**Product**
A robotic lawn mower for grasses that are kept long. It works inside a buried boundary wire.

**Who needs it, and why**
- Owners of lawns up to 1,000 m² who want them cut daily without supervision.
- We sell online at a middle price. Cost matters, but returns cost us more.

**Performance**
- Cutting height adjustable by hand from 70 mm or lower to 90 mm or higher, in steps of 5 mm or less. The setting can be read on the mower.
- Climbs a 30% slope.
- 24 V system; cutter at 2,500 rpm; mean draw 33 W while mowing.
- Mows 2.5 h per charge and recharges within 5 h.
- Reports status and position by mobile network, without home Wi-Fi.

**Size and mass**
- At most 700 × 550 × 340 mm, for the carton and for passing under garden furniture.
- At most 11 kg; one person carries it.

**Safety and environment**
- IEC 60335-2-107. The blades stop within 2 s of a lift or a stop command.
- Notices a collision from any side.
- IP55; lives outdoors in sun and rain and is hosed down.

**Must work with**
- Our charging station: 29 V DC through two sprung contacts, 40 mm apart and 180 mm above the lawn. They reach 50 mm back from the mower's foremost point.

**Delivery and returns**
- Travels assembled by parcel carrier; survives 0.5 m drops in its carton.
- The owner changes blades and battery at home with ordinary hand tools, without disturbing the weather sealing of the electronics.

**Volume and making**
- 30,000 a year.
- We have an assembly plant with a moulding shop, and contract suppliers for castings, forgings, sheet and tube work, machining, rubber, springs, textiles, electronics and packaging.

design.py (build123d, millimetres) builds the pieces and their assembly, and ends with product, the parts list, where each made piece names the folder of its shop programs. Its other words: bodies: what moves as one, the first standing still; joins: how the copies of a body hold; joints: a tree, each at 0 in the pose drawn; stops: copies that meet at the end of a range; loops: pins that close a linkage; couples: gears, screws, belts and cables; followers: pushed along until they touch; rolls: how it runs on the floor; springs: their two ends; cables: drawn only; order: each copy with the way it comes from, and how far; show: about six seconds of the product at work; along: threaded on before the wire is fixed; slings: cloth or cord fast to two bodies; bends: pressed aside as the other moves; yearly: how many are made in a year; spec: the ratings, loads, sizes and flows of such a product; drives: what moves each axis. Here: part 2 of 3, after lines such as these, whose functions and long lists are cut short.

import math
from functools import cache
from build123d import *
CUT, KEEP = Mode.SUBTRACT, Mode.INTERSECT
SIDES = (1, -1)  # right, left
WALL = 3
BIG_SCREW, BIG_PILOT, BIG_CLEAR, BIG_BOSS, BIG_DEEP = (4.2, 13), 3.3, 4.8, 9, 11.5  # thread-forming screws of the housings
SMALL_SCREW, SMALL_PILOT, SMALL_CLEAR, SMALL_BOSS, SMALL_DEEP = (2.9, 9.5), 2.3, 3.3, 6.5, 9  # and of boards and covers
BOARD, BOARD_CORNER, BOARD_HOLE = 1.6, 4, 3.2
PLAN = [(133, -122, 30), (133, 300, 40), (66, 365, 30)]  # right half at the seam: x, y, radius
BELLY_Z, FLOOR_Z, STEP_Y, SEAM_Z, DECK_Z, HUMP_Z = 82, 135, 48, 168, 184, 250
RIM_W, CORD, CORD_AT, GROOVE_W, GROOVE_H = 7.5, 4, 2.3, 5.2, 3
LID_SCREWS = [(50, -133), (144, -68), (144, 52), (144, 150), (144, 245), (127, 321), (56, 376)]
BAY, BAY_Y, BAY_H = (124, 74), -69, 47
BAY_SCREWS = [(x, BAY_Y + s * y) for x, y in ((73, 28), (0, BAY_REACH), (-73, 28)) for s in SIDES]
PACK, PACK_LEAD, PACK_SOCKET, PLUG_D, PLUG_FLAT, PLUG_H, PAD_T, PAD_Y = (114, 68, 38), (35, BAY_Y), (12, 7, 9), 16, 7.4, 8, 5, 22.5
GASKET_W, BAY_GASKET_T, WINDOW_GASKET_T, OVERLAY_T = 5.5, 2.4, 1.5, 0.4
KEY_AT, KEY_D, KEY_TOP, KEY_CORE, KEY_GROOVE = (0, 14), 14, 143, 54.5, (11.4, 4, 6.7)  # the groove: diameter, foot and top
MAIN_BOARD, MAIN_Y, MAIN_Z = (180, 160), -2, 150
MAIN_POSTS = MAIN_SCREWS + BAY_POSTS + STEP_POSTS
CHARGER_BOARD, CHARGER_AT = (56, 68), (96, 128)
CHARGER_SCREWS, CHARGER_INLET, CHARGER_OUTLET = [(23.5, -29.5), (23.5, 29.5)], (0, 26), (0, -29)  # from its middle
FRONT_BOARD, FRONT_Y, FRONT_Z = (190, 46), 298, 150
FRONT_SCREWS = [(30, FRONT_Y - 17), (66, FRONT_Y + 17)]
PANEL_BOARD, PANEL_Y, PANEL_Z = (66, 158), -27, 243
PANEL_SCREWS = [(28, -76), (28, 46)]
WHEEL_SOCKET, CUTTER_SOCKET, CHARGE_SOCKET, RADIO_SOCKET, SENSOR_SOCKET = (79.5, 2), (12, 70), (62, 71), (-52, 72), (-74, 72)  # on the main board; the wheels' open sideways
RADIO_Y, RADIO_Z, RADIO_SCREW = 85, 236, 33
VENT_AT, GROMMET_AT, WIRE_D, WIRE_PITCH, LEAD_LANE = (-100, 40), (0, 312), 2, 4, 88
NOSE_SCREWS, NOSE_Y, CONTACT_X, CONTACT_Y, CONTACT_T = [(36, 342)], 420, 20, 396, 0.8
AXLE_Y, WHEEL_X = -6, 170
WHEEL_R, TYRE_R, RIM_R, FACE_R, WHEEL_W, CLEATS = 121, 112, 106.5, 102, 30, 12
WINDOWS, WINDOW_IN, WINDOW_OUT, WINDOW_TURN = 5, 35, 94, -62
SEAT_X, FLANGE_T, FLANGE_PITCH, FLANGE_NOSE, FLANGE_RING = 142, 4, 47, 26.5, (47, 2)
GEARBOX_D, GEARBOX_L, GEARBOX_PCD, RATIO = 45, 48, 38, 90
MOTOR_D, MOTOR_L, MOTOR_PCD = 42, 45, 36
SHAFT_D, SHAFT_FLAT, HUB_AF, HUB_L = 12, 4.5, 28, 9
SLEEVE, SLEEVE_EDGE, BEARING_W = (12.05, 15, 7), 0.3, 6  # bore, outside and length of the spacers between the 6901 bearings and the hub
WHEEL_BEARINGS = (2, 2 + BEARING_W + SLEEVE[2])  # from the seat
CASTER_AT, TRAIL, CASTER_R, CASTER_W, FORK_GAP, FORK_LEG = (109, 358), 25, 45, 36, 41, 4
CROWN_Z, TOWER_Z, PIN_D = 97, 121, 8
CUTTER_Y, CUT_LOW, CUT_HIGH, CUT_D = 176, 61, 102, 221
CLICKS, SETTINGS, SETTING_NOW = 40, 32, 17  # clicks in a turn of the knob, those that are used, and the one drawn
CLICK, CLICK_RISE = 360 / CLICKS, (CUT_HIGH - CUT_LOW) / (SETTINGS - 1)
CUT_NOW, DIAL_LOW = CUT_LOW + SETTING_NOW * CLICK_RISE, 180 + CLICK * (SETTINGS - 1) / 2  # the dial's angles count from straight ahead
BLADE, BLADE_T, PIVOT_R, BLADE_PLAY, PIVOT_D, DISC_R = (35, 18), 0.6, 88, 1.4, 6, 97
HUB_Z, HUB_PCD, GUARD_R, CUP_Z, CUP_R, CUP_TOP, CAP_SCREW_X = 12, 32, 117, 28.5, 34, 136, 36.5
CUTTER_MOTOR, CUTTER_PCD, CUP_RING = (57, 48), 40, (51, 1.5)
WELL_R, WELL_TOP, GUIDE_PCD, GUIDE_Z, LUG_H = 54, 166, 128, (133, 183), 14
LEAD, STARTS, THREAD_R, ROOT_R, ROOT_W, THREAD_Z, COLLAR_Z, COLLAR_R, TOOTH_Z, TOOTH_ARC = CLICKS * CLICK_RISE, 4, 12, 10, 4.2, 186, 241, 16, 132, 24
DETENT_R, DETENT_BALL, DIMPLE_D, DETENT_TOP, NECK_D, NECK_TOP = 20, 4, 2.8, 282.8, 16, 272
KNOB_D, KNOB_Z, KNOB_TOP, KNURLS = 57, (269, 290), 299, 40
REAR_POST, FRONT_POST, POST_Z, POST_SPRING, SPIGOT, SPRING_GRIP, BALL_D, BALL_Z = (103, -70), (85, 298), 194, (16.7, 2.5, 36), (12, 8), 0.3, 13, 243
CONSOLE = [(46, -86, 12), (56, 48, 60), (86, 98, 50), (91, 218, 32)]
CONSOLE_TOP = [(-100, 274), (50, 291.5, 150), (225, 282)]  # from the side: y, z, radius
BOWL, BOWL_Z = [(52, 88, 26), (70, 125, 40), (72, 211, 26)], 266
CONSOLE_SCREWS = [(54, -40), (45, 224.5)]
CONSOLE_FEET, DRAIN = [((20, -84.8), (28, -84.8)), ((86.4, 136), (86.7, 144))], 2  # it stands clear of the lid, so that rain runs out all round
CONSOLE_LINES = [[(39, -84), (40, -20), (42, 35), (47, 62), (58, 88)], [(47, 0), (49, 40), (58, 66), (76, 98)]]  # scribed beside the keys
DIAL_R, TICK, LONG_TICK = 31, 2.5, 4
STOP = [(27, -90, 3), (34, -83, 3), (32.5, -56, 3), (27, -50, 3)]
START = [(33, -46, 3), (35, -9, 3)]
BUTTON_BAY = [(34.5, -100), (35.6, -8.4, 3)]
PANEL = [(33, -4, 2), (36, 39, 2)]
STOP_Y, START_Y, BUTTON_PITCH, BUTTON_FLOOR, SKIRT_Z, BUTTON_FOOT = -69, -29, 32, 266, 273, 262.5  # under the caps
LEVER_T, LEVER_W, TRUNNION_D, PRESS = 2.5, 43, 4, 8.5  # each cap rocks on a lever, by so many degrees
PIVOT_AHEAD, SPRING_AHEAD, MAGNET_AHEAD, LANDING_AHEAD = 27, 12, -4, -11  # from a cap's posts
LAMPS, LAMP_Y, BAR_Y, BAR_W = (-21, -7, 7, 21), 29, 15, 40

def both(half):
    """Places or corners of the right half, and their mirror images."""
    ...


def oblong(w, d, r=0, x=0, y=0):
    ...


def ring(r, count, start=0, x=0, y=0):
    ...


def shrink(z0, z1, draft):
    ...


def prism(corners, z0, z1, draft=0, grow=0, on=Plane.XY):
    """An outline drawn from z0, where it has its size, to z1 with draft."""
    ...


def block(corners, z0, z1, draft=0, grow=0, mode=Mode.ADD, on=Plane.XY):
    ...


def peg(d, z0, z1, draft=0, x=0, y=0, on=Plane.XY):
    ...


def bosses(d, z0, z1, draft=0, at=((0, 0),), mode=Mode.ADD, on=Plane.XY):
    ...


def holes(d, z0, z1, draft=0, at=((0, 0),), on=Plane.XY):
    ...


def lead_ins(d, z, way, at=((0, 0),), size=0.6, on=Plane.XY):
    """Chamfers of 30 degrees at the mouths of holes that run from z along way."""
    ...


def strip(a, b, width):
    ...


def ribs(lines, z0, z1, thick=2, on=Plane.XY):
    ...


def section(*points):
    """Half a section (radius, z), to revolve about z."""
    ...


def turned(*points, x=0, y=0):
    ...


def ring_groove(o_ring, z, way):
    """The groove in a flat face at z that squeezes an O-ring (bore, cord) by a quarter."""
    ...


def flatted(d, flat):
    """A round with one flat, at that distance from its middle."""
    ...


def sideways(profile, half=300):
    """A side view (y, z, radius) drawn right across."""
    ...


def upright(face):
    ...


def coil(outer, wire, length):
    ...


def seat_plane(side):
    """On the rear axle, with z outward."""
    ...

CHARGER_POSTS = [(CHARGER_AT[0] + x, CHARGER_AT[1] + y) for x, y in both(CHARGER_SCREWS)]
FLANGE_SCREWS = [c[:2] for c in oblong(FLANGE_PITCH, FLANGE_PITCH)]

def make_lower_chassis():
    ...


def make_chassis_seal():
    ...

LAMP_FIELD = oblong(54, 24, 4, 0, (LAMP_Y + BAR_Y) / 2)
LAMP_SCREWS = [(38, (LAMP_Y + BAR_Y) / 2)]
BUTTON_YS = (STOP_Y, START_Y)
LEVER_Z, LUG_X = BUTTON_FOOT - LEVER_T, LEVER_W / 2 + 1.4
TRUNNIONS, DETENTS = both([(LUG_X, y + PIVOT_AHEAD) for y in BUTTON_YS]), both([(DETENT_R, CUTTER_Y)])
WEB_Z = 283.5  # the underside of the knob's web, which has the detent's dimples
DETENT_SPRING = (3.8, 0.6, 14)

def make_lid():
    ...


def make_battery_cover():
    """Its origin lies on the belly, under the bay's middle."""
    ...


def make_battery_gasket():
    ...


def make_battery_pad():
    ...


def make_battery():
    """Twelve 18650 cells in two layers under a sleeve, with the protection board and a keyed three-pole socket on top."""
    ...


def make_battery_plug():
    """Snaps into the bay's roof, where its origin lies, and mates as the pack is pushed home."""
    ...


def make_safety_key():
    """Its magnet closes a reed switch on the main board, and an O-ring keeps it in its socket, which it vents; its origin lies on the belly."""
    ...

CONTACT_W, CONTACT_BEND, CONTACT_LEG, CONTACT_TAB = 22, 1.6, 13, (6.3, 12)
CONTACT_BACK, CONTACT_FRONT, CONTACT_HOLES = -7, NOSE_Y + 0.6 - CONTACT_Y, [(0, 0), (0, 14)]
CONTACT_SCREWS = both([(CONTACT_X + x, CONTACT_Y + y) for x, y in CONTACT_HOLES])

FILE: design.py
@cache
def make_contact_holder():
    """Carries the charging contacts to the port in the nose; its origin lies on the deck."""
    back, contacts = NOSE_SCREWS[0][1] - 8, CONTACT_SCREWS
    with BuildPart() as holder:
        block(oblong(90, NOSE_Y - back, 4, 0, (NOSE_Y + back) / 2), 0, WALL)
        edge = PLAN[-1][1] + 2
        ribs([((x, edge), (x, NOSE_Y - 2)) for x in (-41, 0, 41)], 1, -9)
        ribs([((-42, NOSE_Y - 1.6), (42, NOSE_Y - 1.6))], 1, -12, 2.6)
        bosses(SMALL_BOSS, 1, -6, 0.6, contacts)
        holes(SMALL_PILOT + 0.1, WALL, -6, 0.6, contacts)
        holes(BIG_CLEAR, 0, WALL, 0, both(NOSE_SCREWS))
        for x, y in both([(CONTACT_X, CONTACT_Y + CONTACT_BACK - 12.5)]):  # room for the receptacles round the blade terminals
            block(oblong(12, 25, 1.5, x, y), 0, WALL, mode=CUT)
    return holder.part


@cache
def make_charging_contact():
    """Its origin is the underside at its first screw; a 6.3 mm blade terminal (DIN 46244) takes the lead."""
    back, front, t, r = CONTACT_BACK, CONTACT_FRONT, CONTACT_T, CONTACT_BEND
    with BuildPart() as contact:
        add(sideways([(back, 0), (front, 0, r), (front, -CONTACT_LEG), (front + t, -CONTACT_LEG), (front + t, t, r + t), (back, t)], CONTACT_W / 2))
        block(oblong(*CONTACT_TAB, 0, 0, back - CONTACT_TAB[1] / 2), 0, t)
        holes(SMALL_CLEAR, 0, t, 0, CONTACT_HOLES)
    return contact.part


def board(size, screws, y):
    with BuildPart() as bare:
        block(oblong(*size, BOARD_CORNER), 0, BOARD)
        holes(BOARD_HOLE, 0, BOARD, 0, [(sx, sy - y) for sx, sy in both(screws)])
    return bare.part


@cache
def make_main_board():
    x, y = WHEEL_SOCKET
    edge, tip, middle = MAIN_BOARD[0] / 2 - 1, REAR_POST[0] + 6, REAR_POST[1] - MAIN_Y
    tongue = prism([(edge, middle - 7), (tip, middle - 7, BOARD_CORNER), (tip, middle + 7, BOARD_CORNER), (edge, middle + 7)], 0, BOARD)  # carries a switch under a rear lift plunger
    with BuildPart() as main:
        add(board(MAIN_BOARD, MAIN_POSTS, MAIN_Y))
        add([tongue, tongue.mirror(Plane.YZ)])
        holes(3, 0, BOARD, 0, both([(x + 5.82, y - MAIN_Y + side * 2.35) for side in SIDES]))  # for the pegs of the Micro-Fit 43045-0800 sockets
    return main.part


@cache
def make_charger_board():
    return board(CHARGER_BOARD, CHARGER_SCREWS, 0)


@cache
def make_sensor_board():
    return board(FRONT_BOARD, FRONT_SCREWS, FRONT_Y)


@cache
def make_panel_board():
    return board(PANEL_BOARD, PANEL_SCREWS, PANEL_Y)


@cache
def make_radio_module():
    with BuildPart() as module:
        block(oblong(2 * RADIO_SCREW + 8, 40, 3), 0, BOARD)
        block(oblong(30, 30), 0, -3.5)
        block(oblong(25, 25, 2, -12), BOARD, BOARD + 5)
        block(oblong(12, 34, 0, 16), BOARD, BOARD + 3)
        holes(3.2, 0, BOARD, 0, both([(RADIO_SCREW, 0)]))
    return module.part


@cache
def make_breather():
    with BuildPart() as vent:
        revolve(section((3, -6), (5.6, -6), (6.4, -3.6), (6.4, -WALL), (5.95, -WALL), (5.95, 1.15), (8, 1.15), (8, 0), (9, 0), (9, 5, 1.5), (0, 5), (0, 3), (3, 3)), Axis.Z)
    return vent.part


@cache
def make_grommet():
    """Seals and grips the two charging wires."""
    with BuildPart() as grommet:
        revolve(section((0, -5), (6.5, -5), (7.5, -WALL), (6, -WALL), (6, 0), (8.5, 0), (8, 2), (0, 2)), Axis.Z)
        holes(WIRE_D, -5, 2, 0, both([(WIRE_PITCH / 2, 0)]))
    return grommet.part


# ---------------------------------------------------------------- console
def console_z(y):
    """Height of the console's rear slope."""
    (y0, z0), (y1, z1, _) = CONSOLE_TOP[:2]
    return z0 + (z1 - z0) * (y - y0) / (y1 - y0)


SLOPE = Plane((0, 0, console_z(0)), (1, 0, 0), (0, console_z(0) - console_z(1), 1))


@cache
def console_body(inset):
    with BuildPart() as body:
        block(both(CONSOLE), HUMP_Z - inset, 300, 5, -0.9 * inset)
        add(sideways([(CONSOLE_TOP[-1][0], 240), *[(y, z - inset, *r) for y, z, *r in CONSOLE_TOP[::-1]], (CONSOLE_TOP[0][0], 240)]), mode=KEEP)
        walls = [e for f in body.faces() if abs(f.normal_at().Z) < 0.3 for e in f.edges()]
        fillet([e for e in walls if e.bounding_box().min.Z > 265], 5 - inset)
        with BuildPart(mode=CUT) as bowl:
            block(both(BOWL), 296, BOWL_Z - inset, 14, 3 + inset)
            fillet(bowl.faces().sort_by(Axis.Z)[0].edges(), 4 + inset)
        block(both(BUTTON_BAY), BUTTON_FLOOR - inset, 300, -1, inset, CUT)
    return body.part


BUTTON_POSTS = [(x, y) for y in BUTTON_YS for x in (BUTTON_PITCH / 2, -BUTTON_PITCH / 2)]
CONSOLE_WALL = 2.4
LANDING_Z = LEVER_Z + (SKIRT_Z - LEVER_Z - (PIVOT_AHEAD - LANDING_AHEAD) * math.sin(math.radians(PRESS))) / math.cos(math.radians(PRESS))


@cache
def make_console():
    foot, underside = HUMP_Z + DRAIN, BUTTON_FLOOR - CONSOLE_WALL
    dial = lambda k, length: Pos(0, CUTTER_Y) * Rot(0, 0, DIAL_LOW - CLICK * k) * prism(oblong(1, length, 0, 0, DIAL_R + length / 2), BOWL_Z - 0.4, BOWL_Z + 1)
    with BuildPart() as console:
        add(console_body(0))
        block(both(CONSOLE), foot, foot + 2, 0, 0.1)
        for x, y in both(CONSOLE_SCREWS):
            block(oblong(22, 11, 5, x - math.copysign(5.5, x), y) if y < 0 else oblong(11, 22, 5, x, y - 5.5), foot, foot + CONSOLE_WALL)
        add(console_body(CONSOLE_WALL), mode=CUT)
        block(both(CONSOLE), HUMP_Z - 1, foot, 0, 1, CUT)
        bosses(BIG_BOSS, foot, HUMP_Z, 0, both(CONSOLE_SCREWS))
        ribs([[(side * x, y) for x, y in line] for line in CONSOLE_FEET for side in SIDES], foot, HUMP_Z)
        holes(BIG_CLEAR, HUMP_Z, foot + CONSOLE_WALL, 0, both(CONSOLE_SCREWS))
        # under the caps: the levers' upper stops, the landings of the skirts, and slotted lugs for the trunnions
        bosses(13.5, BUTTON_FLOOR - 1, BUTTON_FOOT, 0, BUTTON_POSTS)
        holes(9.8, BUTTON_FOOT, BUTTON_FLOOR, 0, [(x, y - 0.5) for x, y in BUTTON_POSTS])
        add([prism(oblong(8, 2, 0, x, y + 1), BUTTON_FLOOR - 1, LANDING_Z) for x, y in both([(32, y + LANDING_AHEAD) for y in BUTTON_YS])])
        for x, y in TRUNNIONS:
            block(oblong(2, 11, 0, x, y), foot, underside + 1 if y < BUTTON_BAY[1][1] else console_z(y) - 1.2, -0.55)
            slot = TRUNNION_D / 2 + 0.12
            block([(y - slot - 0.8, foot), (y + slot + 0.8, foot), (y + slot, LEVER_Z + slot, slot - 0.3), (y - slot, LEVER_Z + slot, slot - 0.3)], x - 2, x + 2, mode=CUT, on=Plane.YZ)
        block(both(PANEL), -0.5, 1, 0, 0.3, CUT, SLOPE)
        scribes = [Face(Wire([Edge.make_spline([(x + u, y) for x, y in line]) for u in (0, 1)] + [Edge.make_line((x, y), (x + 1, y)) for x, y in (line[0], line[-1])])) for line in CONSOLE_LINES]
        for scribe in map(upright, scribes):
            add([s & (console_body(0) - Pos(0, 0, -0.5) * console_body(0)) for s in (scribe, scribe.mirror(Plane.YZ))], mode=CUT)
        holes(4.6, 280, 295, 0.6, [(x, LAMP_Y) for x in LAMPS])
        block(oblong(BAR_W + 0.8, 4, 1, 0, BAR_Y), 280, 295, 0.6, mode=CUT)
        holes(KNOB_D - 6, BOWL_Z - WALL, BOWL_Z + 1, 0, [(0, CUTTER_Y)])
        add([dial(k, LONG_TICK if k in (0, 8, 16, 24, SETTINGS - 1) else TICK) for k in range(SETTINGS)], mode=CUT)
    return console.part


LAMP_D, BAR_WINDOW = 4, oblong(BAR_W, 3.4, 1, 0, BAR_Y)


@cache
def make_indicator_overlay():
    with BuildPart() as overlay:
        block(both(PANEL), 0, OVERLAY_T)
        holes(LAMP_D, 0, OVERLAY_T, 0, [(x, LAMP_Y) for x in LAMPS])
        block(BAR_WINDOW, 0, OVERLAY_T, mode=CUT)
    return overlay.part


@cache
def make_light_guide():
    """Closes the lid's window and leads the lamps' light up to the overlay."""
    y = LAMP_SCREWS[0][1]
    with BuildPart() as guide:
        block(oblong(86, 36, 5, 0, y), HUMP_Z + 1, HUMP_Z + 3)
        bosses(SMALL_BOSS, HUMP_Z + 2, HUMP_Z, 0, both(LAMP_SCREWS))
        ribs([((-39, y + v), (39, y + v)) for v in (-14, 14)], HUMP_Z + 2, HUMP_Z + 8, 1.6)
        bosses(4.4, HUMP_Z + 2, console_z(LAMP_Y) - 1.2, 0.6, [(x, LAMP_Y) for x in LAMPS])
        bosses(4.4, HUMP_Z + 2, PANEL_Z + 3.5, 0.6, [(x, LAMP_Y) for x in LAMPS])
        block(oblong(BAR_W, 3.6, 1, 0, BAR_Y), HUMP_Z + 2, console_z(BAR_Y) - 1.2, 0.6)
        block(oblong(BAR_W, 3.6, 1, 0, BAR_Y), HUMP_Z + 2, PANEL_Z + 3.5, 0.6)
        holes(SMALL_CLEAR, HUMP_Z, HUMP_Z + 3, 0, both(LAMP_SCREWS))
    return guide.part


@cache
def make_window_gasket():
    with BuildPart() as gasket:
        block(LAMP_FIELD, 0, WINDOW_GASKET_T, 0, GASKET_W)
        block(LAMP_FIELD, 0, WINDOW_GASKET_T, mode=CUT)
    return gasket.part


BUTTON_SPRING, MAGNET_DROP = (8, 0.7, LEVER_Z - HUMP_Z), 5.5


def button(outline, y, proud, bevel):
    """A hollow cap with a bevelled top, on two posts; its skirt lands on the console."""
    posts = [p for p in BUTTON_POSTS if p[1] == y]
    under = lambda inset: prism(both(outline), proud - inset, -20, -40, -bevel - inset / 2, on=SLOPE)
    with BuildPart() as cap:
        block(both(outline), SKIRT_Z, 300, 3)
        add(under(0), mode=KEEP)
        add(prism(both(outline), SKIRT_Z, 300, 3, -2) & under(2), mode=CUT)
        add([peg(6.8, BUTTON_FOOT, 300, -0.55, *p) & under(1) for p in posts])
        holes(SMALL_PILOT + 0.1, BUTTON_FOOT, console_z(y) + proud - 2.2, 0.6, posts)
    return cap.part


@cache
def make_stop_button():
    return button(STOP, STOP_Y, 7.5, 3.8)


@cache
def make_start_button():
    return button(START, START_Y, 1, 1.6)


@cache
def make_button_spring():
    return coil(*BUTTON_SPRING)


@cache
def make_magnet_carrier():
    """The lever on which a cap rocks, wherever it is pressed; it holds the magnet over the sensor. Its origin lies between the posts' feet."""
    arm, magnet = (LEVER_W - LEVER_T) / 2, [(0, MAGNET_AHEAD)]
    with BuildPart() as carrier:
        block(oblong(LEVER_W, 26, 2, 0, 6.5), 0, -LEVER_T)
        for x in (arm, -arm):
            block(oblong(LEVER_T, PIVOT_AHEAD + 7, 0, x, (PIVOT_AHEAD - 1) / 2), 0, -MAGNET_DROP)
        for side in SIDES:
            bosses(TRUNNION_D, side * arm, side * (LUG_X + 1.6), 0, [(PIVOT_AHEAD, -LEVER_T)], on=Plane.YZ)
        bosses(13, 0, -MAGNET_DROP, 0, magnet)
        holes(10.1, -MAGNET_DROP, 3 - MAGNET_DROP, 0, magnet)
        bosses(6.4, -LEVER_T, -LEVER_T - 1.5, 5, [(0, SPRING_AHEAD)])
        holes(SMALL_CLEAR, 0, -LEVER_T, 0, both([(BUTTON_PITCH / 2, 0)]))
    return carrier.part


STUB_D, STUB_FLAT, STUB_FOOT, STUB_TOP = 10.5, 4, 267.2, 283
CAP_LIP = KNOB_D / 2 - 4  # the cap snaps under this lip, and a key clocks it


def stub(play, foot):
    """The height screw's end with its flat, which the knob fits."""
    grown = play + shrink(foot, STUB_TOP, 0.55)
    return peg(STUB_D + 2 * grown, foot, STUB_TOP, 0.55) & prism(oblong(2 * STUB_D, 2 * STUB_D, 0, STUB_FLAT + grown - STUB_D), foot, STUB_TOP, 0.55)


@cache
def make_knob():
    (foot, top), r, rows = KNOB_Z, KNOB_D / 2, 6
    pitch = (top - foot) / rows
    knurl = [(r - 0.7 * (k % 3 == 2) - 0.03 * k, foot + pitch * k / 3) for k in range(3 * rows + 1)]
    with BuildPart() as knob:
        revolve(section((r - 3.2, foot), *knurl, (r - 3.7, top), (CAP_LIP, top - 0.5), (CAP_LIP, top - 1), (CAP_LIP + 0.45, top - 1), (CAP_LIP + 0.4, STUB_TOP + WALL),
                        (0, STUB_TOP + WALL), (0, STUB_FOOT), (NECK_D / 2 - 0.3, STUB_FOOT), (NECK_D / 2 - 0.2, NECK_TOP), (9, NECK_TOP), (9.2, WEB_Z), (r - 3.5, WEB_Z)), Axis.Z)
        add([Rot(0, 0, 360 * (k + 0.5) / KNURLS) * Solid.make_loft([Wire.make_polygon([(at, 0, z), (at + 1.1, -1.3, z), (at + 1.1, 1.3, z)]) for at, z in ((r - 0.6, foot - 1), (r - 1.15, top + 1))], ruled=True) for k in range(KNURLS)], mode=CUT)
        block(oblong(3, 3, 0, 0, CAP_LIP - 1.8), STUB_TOP + 1, top - 2.2, 1)
        add(stub(0.07, STUB_FOOT), mode=CUT)
        holes(BIG_CLEAR, STUB_TOP - 1, STUB_TOP + WALL)
        holes(DIMPLE_D, WEB_Z, WEB_Z + 0.9, 42, ring(DETENT_R, CLICKS))
    return knob.part


@cache
def make_knob_cap():
    top, r = KNOB_Z[1], KNOB_D / 2 - 1.3
    with BuildPart() as cap:
        revolve(section((CAP_LIP - 1.6, top - 3.4), (CAP_LIP - 0.2, top - 3.4), (CAP_LIP + 0.35, top - 1.8), (CAP_LIP + 0.35, top - 1.03), (CAP_LIP - 0.06, top - 1.03), (CAP_LIP - 0.06, top),
                        (r, top), (r - 0.5, KNOB_TOP - 2.2, 4), (10, KNOB_TOP, 60), (0, KNOB_TOP), (0, KNOB_TOP - 2.2), (CAP_LIP - 1.8, KNOB_TOP - 3.8, 1.5)), Axis.Z)
        block(oblong(3.3, 8, 0, 0, CAP_LIP), top - 3.4, top - 2, 1, mode=CUT)
        add(Rot(0, 0, DIAL_LOW - CLICK * SETTING_NOW) * prism([(-2.5, 0, 2), (2.5, 0, 2), (4, 21), (-4, 21)], KNOB_TOP - 1.5, KNOB_TOP + 1, -10) & turned((0, KNOB_TOP - 0.6), (10, KNOB_TOP - 0.6), (r, KNOB_TOP - 2.9), (r, KNOB_TOP + 1), (0, KNOB_TOP + 1)), mode=CUT)
    return cap.part


# ---------------------------------------------------------------- drive wheels: z runs outward along the axle
FACE_PEG = ring(66, 1, WINDOW_TURN + 42)


@cache
def make_wheel():
    w, r = WHEEL_W, RIM_R
    rim = [(r - 0.3, 0), (r, w / 2 - 1.5), (r + 1.5, w / 2 - 1), (r + 1.5, w / 2 + 1), (r, w / 2 + 1.5), (r - 0.3, w), (FACE_R + 0.4, w), (FACE_R + 0.3, w - 3),
           (FACE_R - 0.4, w - 4), (FACE_R - 0.4, w - 4.45), (FACE_R + 0.15, w - 4.45), (FACE_R, w - 9), (FACE_R - 0.3, WALL, 1.5)]
    hexagon = lambda af: ring(af / math.sqrt(3), 6)
    with BuildPart() as wheel:
        revolve(section((0, 0), *rim, (0, WALL)), Axis.Z)
        ribs([(a, b) for a, b in zip(ring(16, 2 * WINDOWS, WINDOW_TURN + 6), ring(FACE_R + 1, 2 * WINDOWS, WINDOW_TURN + 6))], 2, HUB_L + WALL)
        block(hexagon(HUB_AF + 7), 1, HUB_L + WALL, 0.6)
        bosses(10, 1, 17, 0.6, FACE_PEG)
        block(hexagon(HUB_AF + 0.25), 0, HUB_L, 0.55, mode=CUT)
        holes(HUB_BOSS + 0.3, HUB_L, HUB_L + WALL)
        holes(6.2, 17, 4, 0.6, FACE_PEG)
    return wheel.part


@cache
def make_tread():
    """Moulded over the wheel's rim, with two staggered rows of cleats."""
    w, r = WHEEL_W, RIM_R
    seat = [(r - 0.3, w), (r, w / 2 + 1.5), (r + 1.5, w / 2 + 1), (r + 1.5, w / 2 - 1), (r, w / 2 - 1.5), (r - 0.3, 0)]
    face = lambda z, less: Wire.make_polygon([(TYRE_R - 2, -7 + less, z), (TYRE_R + 2, -4 + less, z), (WHEEL_R - less, -2.2 + less, z), (WHEEL_R - less, 2.2 - less, z), (TYRE_R + 2, 4 - less, z), (TYRE_R - 2, 7 - less, z)])
    with BuildPart() as tread:
        revolve(section(*seat, (TYRE_R - 3, 0), (TYRE_R - 0.9, 1.4), (TYRE_R, w / 2), (TYRE_R - 0.9, w - 1.4), (TYRE_R - 3, w)), Axis.Z)
        for end, turn in ((w - 1.5, 0), (1.5, -180 / CLEATS)):
            cleat = Solid.make_loft([face(w / 2, 0), face(end, 0.6)], ruled=True)
            add([Rot(0, 0, turn - 15 + 360 * k / CLEATS) * cleat for k in range(CLEATS)])
    return tread.part


def swept(start, end, grow=0):
    """A window or pocket of the wheel face; start and end are its sides' angles at the inner radius, midway and at the outer."""
    radii = (WINDOW_IN, (WINDOW_IN + WINDOW_OUT) / 2, WINDOW_OUT)
    a, b = ([ring(r, 1, angle)[0] for r, angle in zip(radii, side)] for side in (start, end))
    with BuildSketch(mode=Mode.PRIVATE) as shape:
        with BuildLine():
            ThreePointArc(*a)
            RadiusArc(a[2], b[2], -WINDOW_OUT)
            ThreePointArc(*b[::-1])
            RadiusArc(b[0], a[0], WINDOW_IN)
        make_face()
        fillet(shape.vertices(), 4)
    outline = shape.face().outer_wire()
    return outline.offset_2d(grow) if grow else outline


WINDOW, POCKET, DISH, BADGE_R = ((-10, -14, -10), (13, 7, 12)), ((22, 12, 15.5), (53, 53, 58.5)), 4.5, 29


def dish(inset):
    """The wheel face as a solid, inset from its outside: five pockets fall toward the hub."""
    w = WHEEL_W - inset
    floor = turned((25, w - 15), (WINDOW_OUT + 6, w + 0.2), (WINDOW_OUT + 6, w + 6), (25, w + 6))
    walls = Solid.make_loft([Pos(0, 0, z) * swept(*POCKET, grow + inset) for z, grow in ((WHEEL_W - 16, -1.7), (WHEEL_W + 2, 0.2))], ruled=True)
    with BuildPart() as body:
        revolve(section((0, 5), (FACE_R - inset, 5), (FACE_R - inset, w + 0.5, 2.4 - inset), (WINDOW_OUT + 3, w + 0.5, 10), (BADGE_R + 3, w - DISH, 10), (BADGE_R - 3, w - DISH, 20), (12, w - DISH + 1.6, 60), (0, w - DISH + 1.6)), Axis.Z)
        add([Rot(0, 0, WINDOW_TURN + 360 * k / WINDOWS) * (walls & floor) for k in range(WINDOWS)], mode=CUT)
    return body.part

@cache
def make_wheel_face():
    w = WHEEL_W
    window = Solid.extrude(Pos(0, 0, 10) * Face(swept(*WINDOW)), (0, 0, w))
    with BuildPart() as face:
        add(dish(0) - dish(2))
        revolve(section((FACE_R - 5, 0), (FACE_R + 1, 0), (FACE_R + 1, w - 3), (FACE_R - 5, w - 3)), Axis.Z, mode=CUT)
        revolve(section((FACE_R - 1.8, w - 7), (FACE_R - 0.6, w - 7), (FACE_R, w - 5.3), (FACE_R, w - 4.5), (FACE_R - 0.55, w - 4.5), (FACE_R - 0.55, w - 3.9), (FACE_R, w - 3), (FACE_R - 2, w - 3)), Axis.Z)  # snap bead
        add([Rot(0, 0, WINDOW_TURN + 360 * k / WINDOWS) * window for k in range(WINDOWS)], mode=CUT)
        revolve(section((BADGE_R - 0.5, w - DISH - 0.5), (BADGE_R + 0.5, w - DISH - 0.5), (BADGE_R + 0.7, w), (BADGE_R - 0.7, w)), Axis.Z, mode=CUT)
        bosses(6, w - 8.2, 11, 0.6, FACE_PEG)  # clocks it on the wheel
        holes(3, 11, w - 10, 0, FACE_PEG)
    return face.part


HEXAGON, HUB_BOSS = [(*p, 1.5) for p in ring(HUB_AF / math.sqrt(3), 6)], 17


@cache
def make_wheel_hub():
    with BuildPart() as hub:
        block(HEXAGON, 0, HUB_L)
        bosses(HUB_BOSS, HUB_L, HUB_L + WALL)
        extrude(flatted(SHAFT_D + 0.1, SHAFT_FLAT + 0.05), HUB_L + WALL, dir=(0, 0, 1), mode=CUT)
    return hub.part


@cache
def make_axle_sleeve():
    """The wheel's nut clamps the hub, two of these and both inner rings against the shaft's shoulder."""
    bore, outside, length = SLEEVE
    with BuildPart() as sleeve:
        revolve(section((bore / 2, 0), (outside / 2 - SLEEVE_EDGE, 0), (outside / 2, SLEEVE_EDGE), (outside / 2, length - SLEEVE_EDGE), (outside / 2 - SLEEVE_EDGE, length), (bore / 2, length)), Axis.Z)
    return sleeve.part


GEARBOX_SCREWS, TIE_SCREWS = ring(GEARBOX_PCD / 2, 4), ring(MOTOR_PCD / 2, 4, 45)


@cache
def make_motor_flange():
    """Carries the gearmotor, two 6901 bearings and the lip seal; its origin lies on the seat."""
    first, second = WHEEL_BEARINGS
    with BuildPart() as flange:
        block(oblong(FLANGE_PITCH + 12, FLANGE_PITCH + 12, 6), 0, FLANGE_T, 2)
        bosses(30.4, 1, FLANGE_NOSE, 1)
        ribs(list(zip(ring(14, 4, 45), ring(27, 4, 45))), FLANGE_T - 1, second + 3)
        holes(23.95, 0, first + BEARING_W)
        lead_ins(23.95, 0, 1)
        holes(21.8, first + BEARING_W, second, 1)
        holes(23.95, second - 0.1, FLANGE_NOSE)
        revolve(section((11, second + BEARING_W - 0.5), (11.97, second + BEARING_W - 0.5), (12.25, second + BEARING_W), (12.42, second + BEARING_W), (12.5, FLANGE_NOSE - 0.5), (13, FLANGE_NOSE), (11, FLANGE_NOSE)), Axis.Z, mode=CUT)
        add(ring_groove(FLANGE_RING, 0, 1), mode=CUT)
        holes(4.5, 0, FLANGE_T, 0, GEARBOX_SCREWS)
        holes(BIG_CLEAR, 0, FLANGE_T, 0, FLANGE_SCREWS)
    return flange.part


# Gearbox and motor are bought; their origin is the middle of the gearbox's face
@cache
def make_gearbox():
    with BuildPart() as case:
        revolve(section((10, 2), (10, -4), (15.5, -4), (15.5, 4 - GEARBOX_L), (8, 4 - GEARBOX_L), (8, -GEARBOX_L), (GEARBOX_D / 2, -GEARBOX_L), (GEARBOX_D / 2, 0), (11.85, 0), (11.85, 1.6), (11.5, 2)), Axis.Z)
        holes(4, 0, -9, 0, GEARBOX_SCREWS)
        holes(3, -GEARBOX_L, 8 - GEARBOX_L, 0, TIE_SCREWS)
    return case.part


@cache
def make_sun_pinion():
    with BuildPart() as sun:
        revolve(section((2.5, 5 - GEARBOX_L), (5, 5 - GEARBOX_L), (5, -31), (2.5, -31)), Axis.Z)
    return sun.part


@cache
def make_gearbox_output():
    """The planet carriers as one drum, and the shaft with its flat and its M8 end."""
    hub = WHEEL_X - SEAT_X
    with BuildPart() as output:
        revolve(section((0, -30), (5.5, -30), (5.5, 5 - GEARBOX_L), (15.4, 5 - GEARBOX_L), (15.4, -4.2), (7.5, -4.2), (7.5, 2), (SHAFT_D / 2, 2), (SHAFT_D / 2, hub + HUB_L + 1.5), (SHAFT_D / 2 - 0.6, hub + HUB_L + 2.5), (4, hub + HUB_L + 2.5), (4, hub + 24), (3.4, hub + 24.6), (0, hub + 24.6)), Axis.Z)
        block(oblong(4, 14, 0, SHAFT_FLAT + 2), hub - 1, hub + HUB_L + WALL, mode=CUT)
    return output.part


@cache
def make_wheel_stator():
    front, back = -GEARBOX_L, -GEARBOX_L - MOTOR_L
    with BuildPart() as stator:
        revolve(section((0, back), (MOTOR_D / 2, back), (MOTOR_D / 2, front), (7.97, front), (7.97, front + 2), (2.53, front + 2), (2.53, front - 5), (12, front - 5), (12, back + 9), (2.53, back + 9), (2.53, back + 3), (0, back + 3)), Axis.Z)
        holes(3.4, front, back, 0, TIE_SCREWS)
    return stator.part


@cache
def make_wheel_rotor():
    front, back = -GEARBOX_L, -GEARBOX_L - MOTOR_L
    with BuildPart() as rotor:
        revolve(section((0, back + 3.5), (2.5, back + 3.5), (2.5, back + 9.3), (11.5, back + 9.3), (11.5, front - 5.3), (2.5, front - 5.3), (2.5, -31), (0, -31)), Axis.Z)
    return rotor.part


@cache
def make_lip_seal():
    with BuildPart() as seal:
        revolve(section((7.5, 0.7), (8.8, 0.2), (9.2, 3), (11, 3), (11, 0), (12.5, 0), (12.5, 5), (8.1, 5), (8.1, 2), (7.5, 1.4)), Axis.Z)
    return seal.part


# ---------------------------------------------------------------- casters: the origin lies on the lawn under the stem
STEM_FOOT, STEM_GROOVE, CLIP_T, CLIP_SLOT, CLIP_GROOVE = CROWN_Z + 2, SEAM_Z + 0.2, 0.9, 0.95, 7
AXLE_GRIP, PIN_R, FORK_BORE, FORK_GATE = FORK_GAP + 2 * FORK_LEG - 0.7, PIN_D / 2, 7.95, (0, -8.2)
STEM = [(0, STEM_FOOT), (PIN_R - 0.5, STEM_FOOT), (PIN_R, STEM_FOOT + 1), (PIN_R, TOWER_Z - 3), (5.7, TOWER_Z - 3), (6, TOWER_Z - 2.7), (6, TOWER_Z - 0.3), (5.7, TOWER_Z), (PIN_R, TOWER_Z),
        (PIN_R, STEM_GROOVE + 3.3), (PIN_R - 0.5, STEM_GROOVE + 3.8), (0, STEM_GROOVE + 3.8)]
AXLE = [(0, -2.5), (6, -2.5), (6.5, -2), (6.5, -0.3), (6.2, 0), (PIN_R, 0), (PIN_R, AXLE_GRIP + 3), (PIN_R - 0.5, AXLE_GRIP + 3.5), (0, AXLE_GRIP + 3.5)]


def grooved_pin(profile, groove):
    with BuildPart() as pin:
        revolve(section(*profile), Axis.Z)
        revolve(section((CLIP_GROOVE / 2, groove), (PIN_D, groove), (PIN_D, groove + CLIP_SLOT), (CLIP_GROOVE / 2, groove + CLIP_SLOT)), Axis.Z, mode=CUT)
    return pin.part


@cache
def make_caster_fork():
    half, boss_top = FORK_GAP / 2, TOWER_Z - 3
    cheek = [(-TRAIL - 13, CASTER_R - 12, 8), (-TRAIL + 9, CASTER_R - 12, 8), (15, CROWN_Z - 2, 10), (13, CROWN_Z + 13, 4), (-17, CROWN_Z + 13, 4)]
    with BuildPart() as fork:
        for side in (1, -1):
            add(prism(cheek, side * (half - 1), side * (half + FORK_LEG - 0.5), 2, on=Plane.YZ))
        block(oblong(FORK_GAP + 2, 60, 0, 0, -10), CASTER_R - 14, CROWN_Z, 0.55, -0.6, CUT)
        block(oblong(FORK_GAP - 2, 60, 0, 0, -10), CROWN_Z, boss_top, -1, 0, CUT)
        block(oblong(FORK_GAP, 26, 0, 0, -2), CROWN_Z, CROWN_Z + 3.5, 2)
        bosses(15.3, CROWN_Z + 1, boss_top, 1)
        bosses(4, CROWN_Z + 1, boss_top, 0.6, [FORK_GATE])  # keeps the sprue's scar off the stem's collar
        ribs([((-half, y), (half, y)) for y in (-5.5, 5.5)], CROWN_Z + 2, CROWN_Z + 12, 2.6)
        holes(FORK_BORE, CROWN_Z, boss_top)  # the stem's knurl cuts into it
        holes(PIN_D + 0.1, -30, 30, 0, [(-TRAIL, CASTER_R)], on=Plane.YZ)
    return fork.part


@cache
def make_caster_stem():
    """Knurled where it is pressed into the fork; it runs in two 608 bearings."""
    return grooved_pin(STEM, STEM_GROOVE)


@cache
def make_caster_axle():
    return grooved_pin(AXLE, AXLE_GRIP)


@cache
def make_caster_wheel():
    half, r = CASTER_W / 2, CASTER_R
    side = [(5.9, 1), (6.08, half), (8.7, half), (9, 1.5, 1), (r - 4.1, 1.5, 1), (r - 3.8, half), (r - 1.7, half, 1), (r - 0.5, 10, 20), (r, 1.5)]
    with BuildPart() as wheel:
        revolve(section(*side[::-1], *[(x, -z, *c) for x, z, *c in side]), Axis.Z)
        for way in (1, -1):
            ribs(list(zip(ring(8, 6), ring(r - 3, 6))), way, way * (half - 6), 1.8)
    return wheel.part


@cache
def make_caster_bush():
    with BuildPart() as bush:
        revolve(section((PIN_D / 2 + 0.18, -8), (5.6, -8), (6.03, -7.3), (6.11, 0), (8.5, 0), (8.5, 1.8), (PIN_D / 2 + 0.5, 1.8), (PIN_D / 2 + 0.08, 1.4)), Axis.Z)
    return bush.part


# ---------------------------------------------------------------- cutter: on the carriage z counts from the blades
MOTOR_FACE = CUP_Z + WALL
MOTOR_SCREWS, GUARD_SCREWS = ring(CUTTER_PCD / 2, 3, 30), ring(CUTTER_PCD / 2, 3, 90)
CAP_SCREWS = both([(CAP_SCREW_X, 0)])
PIVOTS, HUB_SCREWS = ring(PIVOT_R, 3, 90), ring(HUB_PCD / 2, 3, 30)
LIP_T, CUTTER_SHAFT, CUTTER_FLAT = 1.5, 8, 3
BEAD_D, BEAD_WEB, CUP_BEAD_R, WELL_BEAD_R = 2.2, 1.2, 26.5, WELL_R + 1.6  # each lip of the bellows ends in a round bead, which is squeezed to LIP_T


@cache
def make_motor_cup():
    r, lug = CUP_R, CUP_TOP - LUG_H
    with BuildPart() as cup:
        revolve(section((10.15, 21), (12, 21), (12.2, CUP_Z), (r - 1, CUP_Z), (r, CUP_Z + 1), (r, CUP_TOP), (r - 2.3, CUP_TOP), (r - 3.3, MOTOR_FACE, 1), (11.05, MOTOR_FACE), (11.05, CUP_Z + 0.8), (10, CUP_Z + 0.8)), Axis.Z)
        for x, y in CAP_SCREWS:  # keys, which end in the cap's bosses
            side = math.copysign(1, x)
            block([(side * u, v) for u, v in ((r - 1, -2), (r + 3.3, -2), (r + 3.5, 0), (r + 3.3, 2), (r - 1, 2))][::int(side)], CUP_Z + 2, lug)
        add([prism(oblong(7, 7, 1.5, x, y), lug, CUP_TOP) for x, y in CAP_SCREWS])
        holes(SMALL_PILOT, CUP_TOP, CUP_TOP - SMALL_DEEP, 0, CAP_SCREWS)
        holes(4.5, CUP_Z, MOTOR_FACE, 0, MOTOR_SCREWS + GUARD_SCREWS)
        add(ring_groove(CUP_RING, MOTOR_FACE, -1), mode=CUT)
        block([(4, lug - 1, 3), (4.5, CUP_TOP + 1), (-4.5, CUP_TOP + 1), (-4, lug - 1, 3)], 20, 40, mode=CUT, on=Plane.XZ)  # the lead leaves here
    return cup.part


def helical(start, turn, inner, outer, play):
    """A length of one of the thread's grooves, with flanks of 45 degrees, less its play; it begins on +x. The first is wider, so that the screw enters only with the pointer right."""
    half = lambda r: (ROOT_W + (start == 0)) / 2 + r - ROOT_R - play
    flank = Face(Wire.make_polygon([(inner, 0, -half(inner)), (outer, 0, -half(outer)), (outer, 0, half(outer)), (inner, 0, half(inner))]))
    return Solid.sweep(flank, Wire([Edge.make_helix(LEAD, LEAD * turn / 360, ROOT_R)]), is_frenet=True)


@cache
def make_cup_nut():
    """Closes the cup; a tooth runs in each groove of the height screw."""
    foot, top, bore = THREAD_Z - CUT_LOW, CUP_TOP + WALL, THREAD_R + 0.3
    with BuildPart() as nut:
        bosses(2 * CUP_R, CUP_TOP, top)
        block(oblong(2 * CAP_SCREW_X + 8, 9, 4), CUP_TOP, top)
        add(peg(2 * CUP_R - 5, CUP_TOP, CUP_TOP - 2.5, 2) - peg(2 * CUP_R - 9, CUP_TOP, CUP_TOP - 2.5) - prism(oblong(16, 20, 0, 0, -CUP_R), foot, top))
        bosses(2 * bore + 5, CUP_TOP, foot, 0.6)
        holes(2 * bore, TOOTH_Z, top, -0.6)
        holes(2 * bore, TOOTH_Z, foot, -0.6)
        add([Pos(0, 0, TOOTH_Z - LEAD * TOOTH_ARC / 720) * Rot(0, 0, 360 * k / STARTS - TOOTH_ARC / 2) * helical(k, TOOTH_ARC, ROOT_R + 0.4, bore + 0.3, 0.25) for k in range(STARTS)])
        holes(SMALL_CLEAR, CUP_TOP, top, 0, CAP_SCREWS)
    return nut.part


@cache
def make_height_screw():
    """Less than one turn of it runs through all heights."""
    collar_top, start = COLLAR_Z + WALL, CUT_NOW + TOOTH_Z - LEAD
    with BuildPart() as screw:
        bosses(2 * THREAD_R, THREAD_Z, COLLAR_Z)
        for k in range(STARTS):
            for half_turn in range(4):
                add(Pos(0, 0, start + LEAD * half_turn / 2) * Rot(0, 0, 360 * k / STARTS + 180 * half_turn) * helical(k, 180, ROOT_R, THREAD_R + 0.3, 0), mode=CUT)
        r = NECK_D / 2
        revolve(section((0, COLLAR_Z), (COLLAR_R, COLLAR_Z), (COLLAR_R, collar_top), (r + 0.25, collar_top), (r + 0.05, NECK_TOP - 7), (r - 1.05, NECK_TOP - 7), (r - 1.05, STUB_FOOT - 0.1), (0, STUB_FOOT - 0.1)), Axis.Z)
        add(stub(0, STUB_FOOT - 1))
        holes(16.4, THREAD_Z, COLLAR_Z - 1, 0.55)
        holes(10, COLLAR_Z - 2, NECK_TOP - 9.5, 0.6)
        holes(4.6, NECK_TOP - 10, STUB_TOP - BIG_DEEP - 2, 0.6)
        holes(BIG_PILOT + 0.1, STUB_TOP, STUB_TOP - BIG_DEEP, 0.6)
    return screw.part


@cache
def make_detent_spring():
    return coil(*DETENT_SPRING)


@cache
def make_cup_guide():
    """Its flange squeezes the bellows on to the chassis' well."""
    (foot, top), under, bore = GUIDE_Z, WELL_TOP + LIP_T, CUP_R + 0.35
    screws = ring(GUIDE_PCD / 2, 4, 45)
    with BuildPart() as guide:
        bosses(2 * WELL_R + 9, under, under + WALL)
        add([prism([(*p, 5) for p in strip(a, b, 11)], under, under + WALL) for a, b in zip(ring(40, 4, 45), ring(GUIDE_PCD / 2 + 5.5, 4, 45))])
        bosses(BIG_BOSS, under, WELL_TOP, 0, screws)
        for end in (foot, top):
            bosses(2 * bore + 6, under + 1, end, 0.6)
            block(oblong(2 * bore + 12.6, 10, 2), under + 1, end, 0.6)
        add(peg(2 * WELL_R - 4, under, under - 2.8, 3) - peg(2 * WELL_R - 8, under, under - 2.8))
        ribs(list(zip(ring(bore + 1, 4, 45), ring(WELL_R + 2, 4, 45))), under + 2, top - 4)
        add(peg(2 * WELL_BEAD_R + 2, under + 2, top - 4, 0.6) - peg(2 * WELL_BEAD_R - 2, under + 2, top - 4, -0.6))  # a hoop over the bead holds the flange down between the screws
        holes(2 * bore, foot, top, -0.6)
        block(oblong(2 * CUP_R + 7.7, 4.6), foot, top, -0.6, mode=CUT)
        holes(BIG_CLEAR, WELL_TOP, under + WALL, 0, screws)
    return guide.part


BELLOWS_H = WELL_TOP - CUT_NOW - CUP_Z + LIP_T
PLEATS = [((43, 51.5)[k % 2], LIP_T + 1 + (BELLOWS_H - 7) * k / 9) for k in range(10)]


@cache
def make_bellows():
    """As it stands at the height drawn, from the cup's floor up to the well's rim."""
    top, inner, pleats = BELLOWS_H, PLEATS[0][0], PLEATS
    low, high = (LIP_T - BEAD_WEB) / 2, (LIP_T + BEAD_WEB) / 2
    with BuildPart() as bellows:
        revolve(section((CUP_BEAD_R, low), (inner + 1.8, low), *[(r + 1.8, z) for r, z in pleats], (WELL_R - 0.3, top - 3), (WELL_R - 0.3, top + low), (WELL_BEAD_R, top + low), (WELL_BEAD_R, top + high), (WELL_R - 1.9, top + high), (WELL_R - 1.9, top - 2.5),
                        *pleats[:0:-1], (inner - 1.5, high), (CUP_BEAD_R, high)), Axis.Z)
        for r, seat in ((CUP_BEAD_R, 0), (WELL_BEAD_R, top)):
            with Locations((0, 0, seat + LIP_T / 2)):
                Torus(r, BEAD_D / 2)
    return bellows.part


@cache
def make_disc_guard():
    top, r = CUP_Z - LIP_T, CUP_BEAD_R
    hoop = [(r - 0.9, top - 2.5, 0.6), (r - 0.8, top - 7.5), (r + 0.8, top - 7.5), (r + 0.9, top - 2.5, 0.6)]  # holds the bellows' bead against the cup between the screws
    with BuildPart() as guard:
        revolve(section((12.5, top - 2.5), *hoop, (60, top - 2.5, 30), (GUARD_R - 3, 15, 4), (GUARD_R - 2.5, 5), (GUARD_R, 5), (GUARD_R, 7), (GUARD_R - 0.7, 17, 6), (60.3, top, 32), (12.5, top)), Axis.Z)
        bosses(8, top - 1, CUP_Z, 0, GUARD_SCREWS)
        holes(4.5, top - 3, CUP_Z, 0, GUARD_SCREWS)
        holes(8.6, top - 3, top, 0, MOTOR_SCREWS)
    return guard.part


@cache
def make_cutter_stator():
    """The brushless motor's case with its two 608 bearings, bought; its origin is the middle of its face."""
    d, length = CUTTER_MOTOR
    with BuildPart() as stator:
        revolve(section((6.2, -2), (11, -2), (11, 0), (d / 2, 0), (d / 2, length, 2), (0, length), (0, length - 2), (4.02, length - 2), (4.02, length - 9), (16, length - 9), (16, 8), (6.2, 8)), Axis.Z)
        holes(4, 0, 7.5, 0, MOTOR_SCREWS + GUARD_SCREWS)
    return stator.part


SHAFT_END, HUB_TOP = HUB_Z - 2.5, MOTOR_FACE - 2


@cache
def make_cutter_rotor():
    """With the inner ring of its front bearing, which lies on a shoulder of the shaft and takes the hub's clamping force."""
    length, end, r, face = CUTTER_MOTOR[1], SHAFT_END - MOTOR_FACE, CUTTER_SHAFT / 2, HUB_TOP - MOTOR_FACE
    with BuildPart() as rotor:
        revolve(section((0, end), (r - 0.4, end), (r, end + 0.4), (r, face), (6.15, face), (6.15, 8.3), (15.5, 8.3), (15.5, length - 9.3), (r, length - 9.3), (r, length - 2.5), (0, length - 2.5)), Axis.Z)
        block(oblong(4, 10, 0, CUTTER_FLAT + 2), end, face, mode=CUT)
        holes(4, end, end + 12)
    return rotor.part


HUB_D, HUB_T, HUB_NECK, NECK_END, HUB_NOSE, HUB_PILOT, HUB_MOUTH = 44, 6.5, 18, 26, 12, 16, 8.7


@cache
def make_disc_hub():
    """Its nose bears on the bearing's inner ring, and its neck runs inside the cup's collar as a labyrinth."""
    with BuildPart() as hub:
        revolve(section((0, HUB_Z - WALL), (HUB_PILOT / 2 - 0.5, HUB_Z - WALL), (HUB_PILOT / 2, HUB_Z - WALL + 0.5), (HUB_PILOT / 2, HUB_Z), (HUB_D / 2, HUB_Z), (HUB_D / 2, HUB_Z + HUB_T - 0.5), (HUB_D / 2 - 0.5, HUB_Z + HUB_T),
                        (HUB_NECK / 2, HUB_Z + HUB_T, 0.4), (HUB_NECK / 2, NECK_END - 0.5), (HUB_NECK / 2 - 0.5, NECK_END), (HUB_NOSE / 2, NECK_END, 0.4),
                        (HUB_NOSE / 2, HUB_TOP - 0.2), (HUB_NOSE / 2 - 0.2, HUB_TOP), (HUB_MOUTH / 2, HUB_TOP), (0, HUB_TOP - HUB_MOUTH / 2)), Axis.Z)
        extrude(flatted(CUTTER_SHAFT + 0.06, CUTTER_FLAT + 0.03), HUB_TOP, dir=(0, 0, 1), mode=CUT)
        holes(4, HUB_Z, HUB_Z + HUB_T, 0, HUB_SCREWS)
    return hub.part


@cache
def make_blade_disc():
    low, seat = BLADE_PLAY, HUB_Z - WALL
    with BuildPart() as disc:
        revolve(section((HUB_PILOT / 2 + 0.1, seat), (28, seat, 20), (62, low, 20), (DISC_R - 1, low), (DISC_R, low + 1), (DISC_R, low + 3), (DISC_R - 0.2, low + 6), (DISC_R - 2.5, low + 6), (DISC_R - 2.7, low + WALL, 1), (62.3, low + WALL, 17), (28.3, HUB_Z, 23), (HUB_PILOT / 2 + 0.1, HUB_Z)), Axis.Z)
        bosses(11, low + 1, low + 10, 1, PIVOTS)
        holes(4.95, low, low + 10, 0, PIVOTS)
        holes(4.5, seat, HUB_Z, 0, HUB_SCREWS)
    return disc.part


BLADE_TIP = math.sqrt((CUT_D / 2) ** 2 - (BLADE[1] / 2) ** 2) - PIVOT_R
BLADE_BEVEL, BLADE_HOLE = 20, PIVOT_D + 0.4


@cache
def make_blade():
    """Both long edges are ground; its origin is the pivot."""
    (length, width), run = BLADE, BLADE_T / math.tan(math.radians(BLADE_BEVEL))
    with BuildPart() as blade:
        block([(-width / 2, 0), (width / 2, 0), (width / 2 - run, BLADE_T), (run - width / 2, BLADE_T)], BLADE_TIP - length, BLADE_TIP, on=Plane.YZ)
        holes(BLADE_HOLE, 0, BLADE_T)
    return blade.part


SHOULDER_HEAD, SHOULDER_SOCKET, SHOULDER_THREAD, RELIEF = (11, 2.4), (3, 2), 7.5, (3.1, 1)


@cache
def make_shoulder_screw():
    """M4; its shoulder seats on the disc and leaves the blade free. Its origin lies under the blade."""
    d, h = SHOULDER_HEAD
    with BuildPart() as screw:
        revolve(section((0, -h), (d / 2 - 0.8, -h), (d / 2, 0.8 - h), (d / 2, 0), (PIVOT_D / 2, 0), (PIVOT_D / 2, BLADE_PLAY), (RELIEF[0] / 2, BLADE_PLAY), (RELIEF[0] / 2, BLADE_PLAY + RELIEF[1]), (2, BLADE_PLAY + RELIEF[1] + 0.2), (2, BLADE_PLAY + SHOULDER_THREAD - 0.5), (1.5, BLADE_PLAY + SHOULDER_THREAD), (0, BLADE_PLAY + SHOULDER_THREAD)), Axis.Z)
        block(ring(SHOULDER_SOCKET[0] / math.sqrt(3), 6), -h, SHOULDER_SOCKET[1] - h, mode=CUT)
    return screw.part


# ---------------------------------------------------------------- standard parts
@cache
def make_tapping_screw(d, length):
    head, high = 1.9 * d, 0.83 * d
    with BuildPart() as screw:
        revolve(section((0, -length), (0.1 * d, -length), (d / 2, 0.8 * d - length), (d / 2, 0), (head / 2, 0), (head / 2, 0.58 * high), (0.33 * head, high), (0, high)), Axis.Z)
        add([prism(oblong(*size), high, 0.4 * high) for size in ((d, 0.2 * d), (0.2 * d, d))], mode=CUT)
    return screw.part


@cache
def make_m4_screw(length, button=True):
    head = [(3.8, 0), (3.8, 0.33), (3.45, 0.88), (1.55, 2.2), (0, 2.2)] if button else [(3.5, 0), (3.5, 3.6), (3.15, 4), (0, 4)]
    with BuildPart() as screw:
        revolve(section((0, -length), (1.55, -length), (2, 0.5 - length), (2, 0), *head), Axis.Z)
        block(ring((2.5 if button else 3) / math.sqrt(3), 6), head[-1][1], head[-1][1] * 0.45, mode=CUT)
    return screw.part


@cache
def make_tie_screw():
    with BuildPart() as screw:
        revolve(section((0, -50), (1.15, -50), (1.5, -49.6), (1.5, 0), (2.75, 0), (2.75, 2.7), (2.5, 3), (0, 3)), Axis.Z)
        block(ring(2.5 / math.sqrt(3), 6), 3, 1.4, mode=CUT)
    return screw.part


@cache
def make_ring(bore, outside, thick):
    """Washers, magnets, and the rings of bearings without their balls"""
    with BuildPart() as part:
        revolve(section((bore / 2, 0), (outside / 2, 0), (outside / 2, thick), (bore / 2, thick)), Axis.Z)
    return part.part


@cache
def make_insert():
    with BuildPart() as insert:
        revolve(section((2, -8), (2.5, -8), (2.5, 0), (2, 0)), Axis.Z)
    return insert.part


@cache
def make_lock_nut():
    with BuildPart() as nut:
        block(ring(13 / math.sqrt(3), 6), 0, 6.8)
        revolve(section((0, 6.8), (6.1, 6.8), (5.2, 9.2), (0, 9.2)), Axis.Z)
        holes(8, 0, 9.2)
    return nut.part


@cache
def make_e_clip():
    with BuildPart() as clip:
        add(make_ring(CLIP_GROOVE, 14, CLIP_T))
        block(oblong(8, 6, 0, 5), 0, CLIP_T, mode=CUT)
    return clip.part


@cache
def make_o_ring(bore, cord):
    with BuildPart() as o_ring:
        Torus((bore + cord) / 2, cord / 2)
    return o_ring.part


@cache
def make_detent_ball():
    with BuildPart() as ball:
        Sphere(DETENT_BALL / 2)
    return ball.part


# ---------------------------------------------------------------- places
UP = Rot(180, 0, 0)  # a screw that is driven upward
POSTS = both([REAR_POST]) + both([FRONT_POST])
CARRIAGE = Pos(0, CUTTER_Y, CUT_NOW)
KNOB_AXIS = Pos(0, CUTTER_Y, 0)
SEATS = [seat_plane(side).location * Pos(0, 0, SEAT_X) for side in SIDES]
WHEELS = [seat_plane(side).location * Pos(0, 0, WHEEL_X) for side in SIDES]
CASTERS = [Pos(x, y, 0) for x, y in both([CASTER_AT])]
CASTER_AXLES = [caster * Pos(0, -TRAIL, CASTER_R) * Rot(0, 90, 0) for caster in CASTERS]
BLADES = [CARRIAGE * Pos(x, y) * Rot(0, 0, math.degrees(math.atan2(y, x))) for x, y in PIVOTS]
PACK_Z = BELLY_Z + 2 + 3.5

if __name__ == "__main__":
    big, small = make_tapping_screw(*BIG_SCREW), make_tapping_screw(*SMALL_SCREW)
    assembly = Compound(children=[
        Pos(0, 0, 0) * make_lower_chassis(),  # Lower chassis-1
        Pos(0, 0, SEAM_Z - GROOVE_H / 2) * make_chassis_seal(),  # Chassis seal-1
        Pos(0, 0, 0) * make_lid(),  # Lid-1
        *[Pos(x, y, SEAM_Z + WALL) * big for x, y in both(LID_SCREWS)],  # Lid screw
        Pos(*VENT_AT, DECK_Z) * make_breather(),  # Breather-1
        Pos(*VENT_AT, DECK_Z + 0.575) * make_o_ring(12, 1.5),  # Breather O-ring-1
        Pos(*GROMMET_AT, DECK_Z) * make_grommet(),  # Grommet-1
        Pos(0, 0, DECK_Z) * make_contact_holder(),  # Contact holder-1
        *[Pos(x, y, DECK_Z + WALL) * big for x, y in both(NOSE_SCREWS)],  # Holder screw
        *[Pos(x, y, DECK_Z + WALL) * make_charging_contact() for x, y in both([(CONTACT_X, CONTACT_Y)])],  # Charging contact
        *[Pos(x, y, DECK_Z + WALL + CONTACT_T) * small for x, y in CONTACT_SCREWS],  # Contact screw
        Pos(0, BAY_Y, PACK_Z) * make_battery(),  # Battery-1
        Pos(*PACK_LEAD, BELLY_Z + BAY_H) * make_battery_plug(),  # Battery plug-1
        Pos(*PACK_LEAD, BELLY_Z + BAY_H - 0.575) * make_o_ring(16, 1.5),  # Plug O-ring-1
        *[Pos(0, BAY_Y + y, z) * make_battery_pad() for z in (BELLY_Z + 1.25, BELLY_Z + BAY_H - 4.25) for y in (-PAD_Y, PAD_Y)],  # Battery pad
        Pos(0, BAY_Y, BELLY_Z - 0.75 - BAY_GASKET_T / 2) * make_battery_gasket(),  # Battery gasket-1
        Pos(0, BAY_Y, BELLY_Z) * make_battery_cover(),  # Battery cover-1
        *[Pos(x, y, BELLY_Z - 4) * UP * big for x, y in BAY_SCREWS],  # Battery screw
        Pos(*KEY_AT, BELLY_Z) * make_safety_key(),  # Safety key-1
        Pos(*KEY_AT, BELLY_Z + sum(KEY_GROOVE[1:]) / 2) * make_o_ring(11, 2),  # Key O-ring-1
        Pos(*KEY_AT, KEY_TOP - 4) * make_ring(0, 6, 3),  # Key magnet-1
        Pos(0, MAIN_Y, MAIN_Z) * make_main_board(),  # Main board-1
        *[Pos(x, y, MAIN_Z + BOARD) * small for x, y in both(MAIN_POSTS)],  # Main board screw
        Pos(*CHARGER_AT, MAIN_Z) * make_charger_board(),  # Charger board-1
        *[Pos(x, y, MAIN_Z + BOARD) * small for x, y in CHARGER_POSTS],  # Charger board screw
        Pos(0, FRONT_Y, FRONT_Z) * make_sensor_board(),  # Sensor board-1
        *[Pos(x, y, FRONT_Z + BOARD) * small for x, y in both(FRONT_SCREWS)],  # Sensor board screw
        Pos(0, PANEL_Y, PANEL_Z) * make_panel_board(),  # Panel board-1
        Pos(0, RADIO_Y, RADIO_Z) * make_radio_module(),  # Radio module-1
        *[Pos(*p) * UP * small for p in both([*((x, y, PANEL_Z) for x, y in PANEL_SCREWS), (RADIO_SCREW, RADIO_Y, RADIO_Z)])],  # Lid board screw
        Pos(0, 0, HUMP_Z - 0.25) * make_window_gasket(),  # Window gasket-1
        Pos(0, 0, 0) * make_light_guide(),  # Light guide-1
        *[Pos(x, y, HUMP_Z + 3) * small for x, y in both(LAMP_SCREWS)],  # Light guide screw
        Pos(0, 0, 0) * make_console(),  # Console-1
        SLOPE.location * Pos(0, 0, -0.5) * make_indicator_overlay(),  # Indicator overlay-1
        *[Pos(x, y, HUMP_Z + DRAIN + CONSOLE_WALL) * big for x, y in both(CONSOLE_SCREWS)],  # Console screw
        Pos(0, 0, 0) * make_stop_button(),  # Stop button-1
        Pos(0, 0, 0) * make_start_button(),  # Start button-1
        *[Pos(0, y + SPRING_AHEAD, HUMP_Z) * make_button_spring() for y in BUTTON_YS],  # Button spring
        *[Pos(0, y, BUTTON_FOOT) * make_magnet_carrier() for y in BUTTON_YS],  # Magnet carrier
        *[Pos(0, y + MAGNET_AHEAD, BUTTON_FOOT - MAGNET_DROP) * make_ring(0, 10, 3) for y in BUTTON_YS],  # Button magnet
        *[Pos(x, y, LEVER_Z) * UP * small for x, y in BUTTON_POSTS],  # Button screw
        *[seat * make_motor_flange() for seat in SEATS],  # Motor flange
        *[seat * Pos(0, 0, 0.75) * make_o_ring(*FLANGE_RING) for seat in SEATS],  # Flange O-ring
        *[seat * Pos(x, y, FLANGE_T) * big for seat in SEATS for x, y in FLANGE_SCREWS],  # Flange screw
        *[seat * make_gearbox() for seat in SEATS],  # Gearbox
        *[seat * make_gearbox_output() for seat in SEATS],  # Gearbox output
        *[seat * make_wheel_stator() for seat in SEATS],  # Wheel motor stator
        *[seat * make_wheel_rotor() for seat in SEATS],  # Wheel motor rotor
        *[seat * make_sun_pinion() for seat in SEATS],  # Sun pinion
        *[seat * Pos(x, y, -GEARBOX_L - MOTOR_L) * UP * make_tie_screw() for seat in SEATS for x, y in TIE_SCREWS],  # Wheel motor screw, thread lock
        *[seat * Pos(x, y, FLANGE_T) * make_ring(4.5, 7, 1) for seat in SEATS for x, y in GEARBOX_SCREWS],  # Sealing washer
        *[seat * Pos(x, y, FLANGE_T + 1) * make_m4_screw(10, False) for seat in SEATS for x, y in GEARBOX_SCREWS],  # Gearbox screw, thread lock
        *[seat * Pos(0, 0, z) * make_ring(12, 15.8, BEARING_W) for seat in SEATS for z in WHEEL_BEARINGS],  # Wheel bearing inner ring
        *[seat * Pos(0, 0, z) * make_ring(15.9, 24, BEARING_W) for seat in SEATS for z in WHEEL_BEARINGS],  # Wheel bearing outer ring
        *[seat * Pos(0, 0, z + BEARING_W) * make_axle_sleeve() for seat in SEATS for z in WHEEL_BEARINGS],  # Axle sleeve
        *[seat * Pos(0, 0, WHEEL_BEARINGS[1] + BEARING_W) * make_lip_seal() for seat in SEATS],  # Lip seal
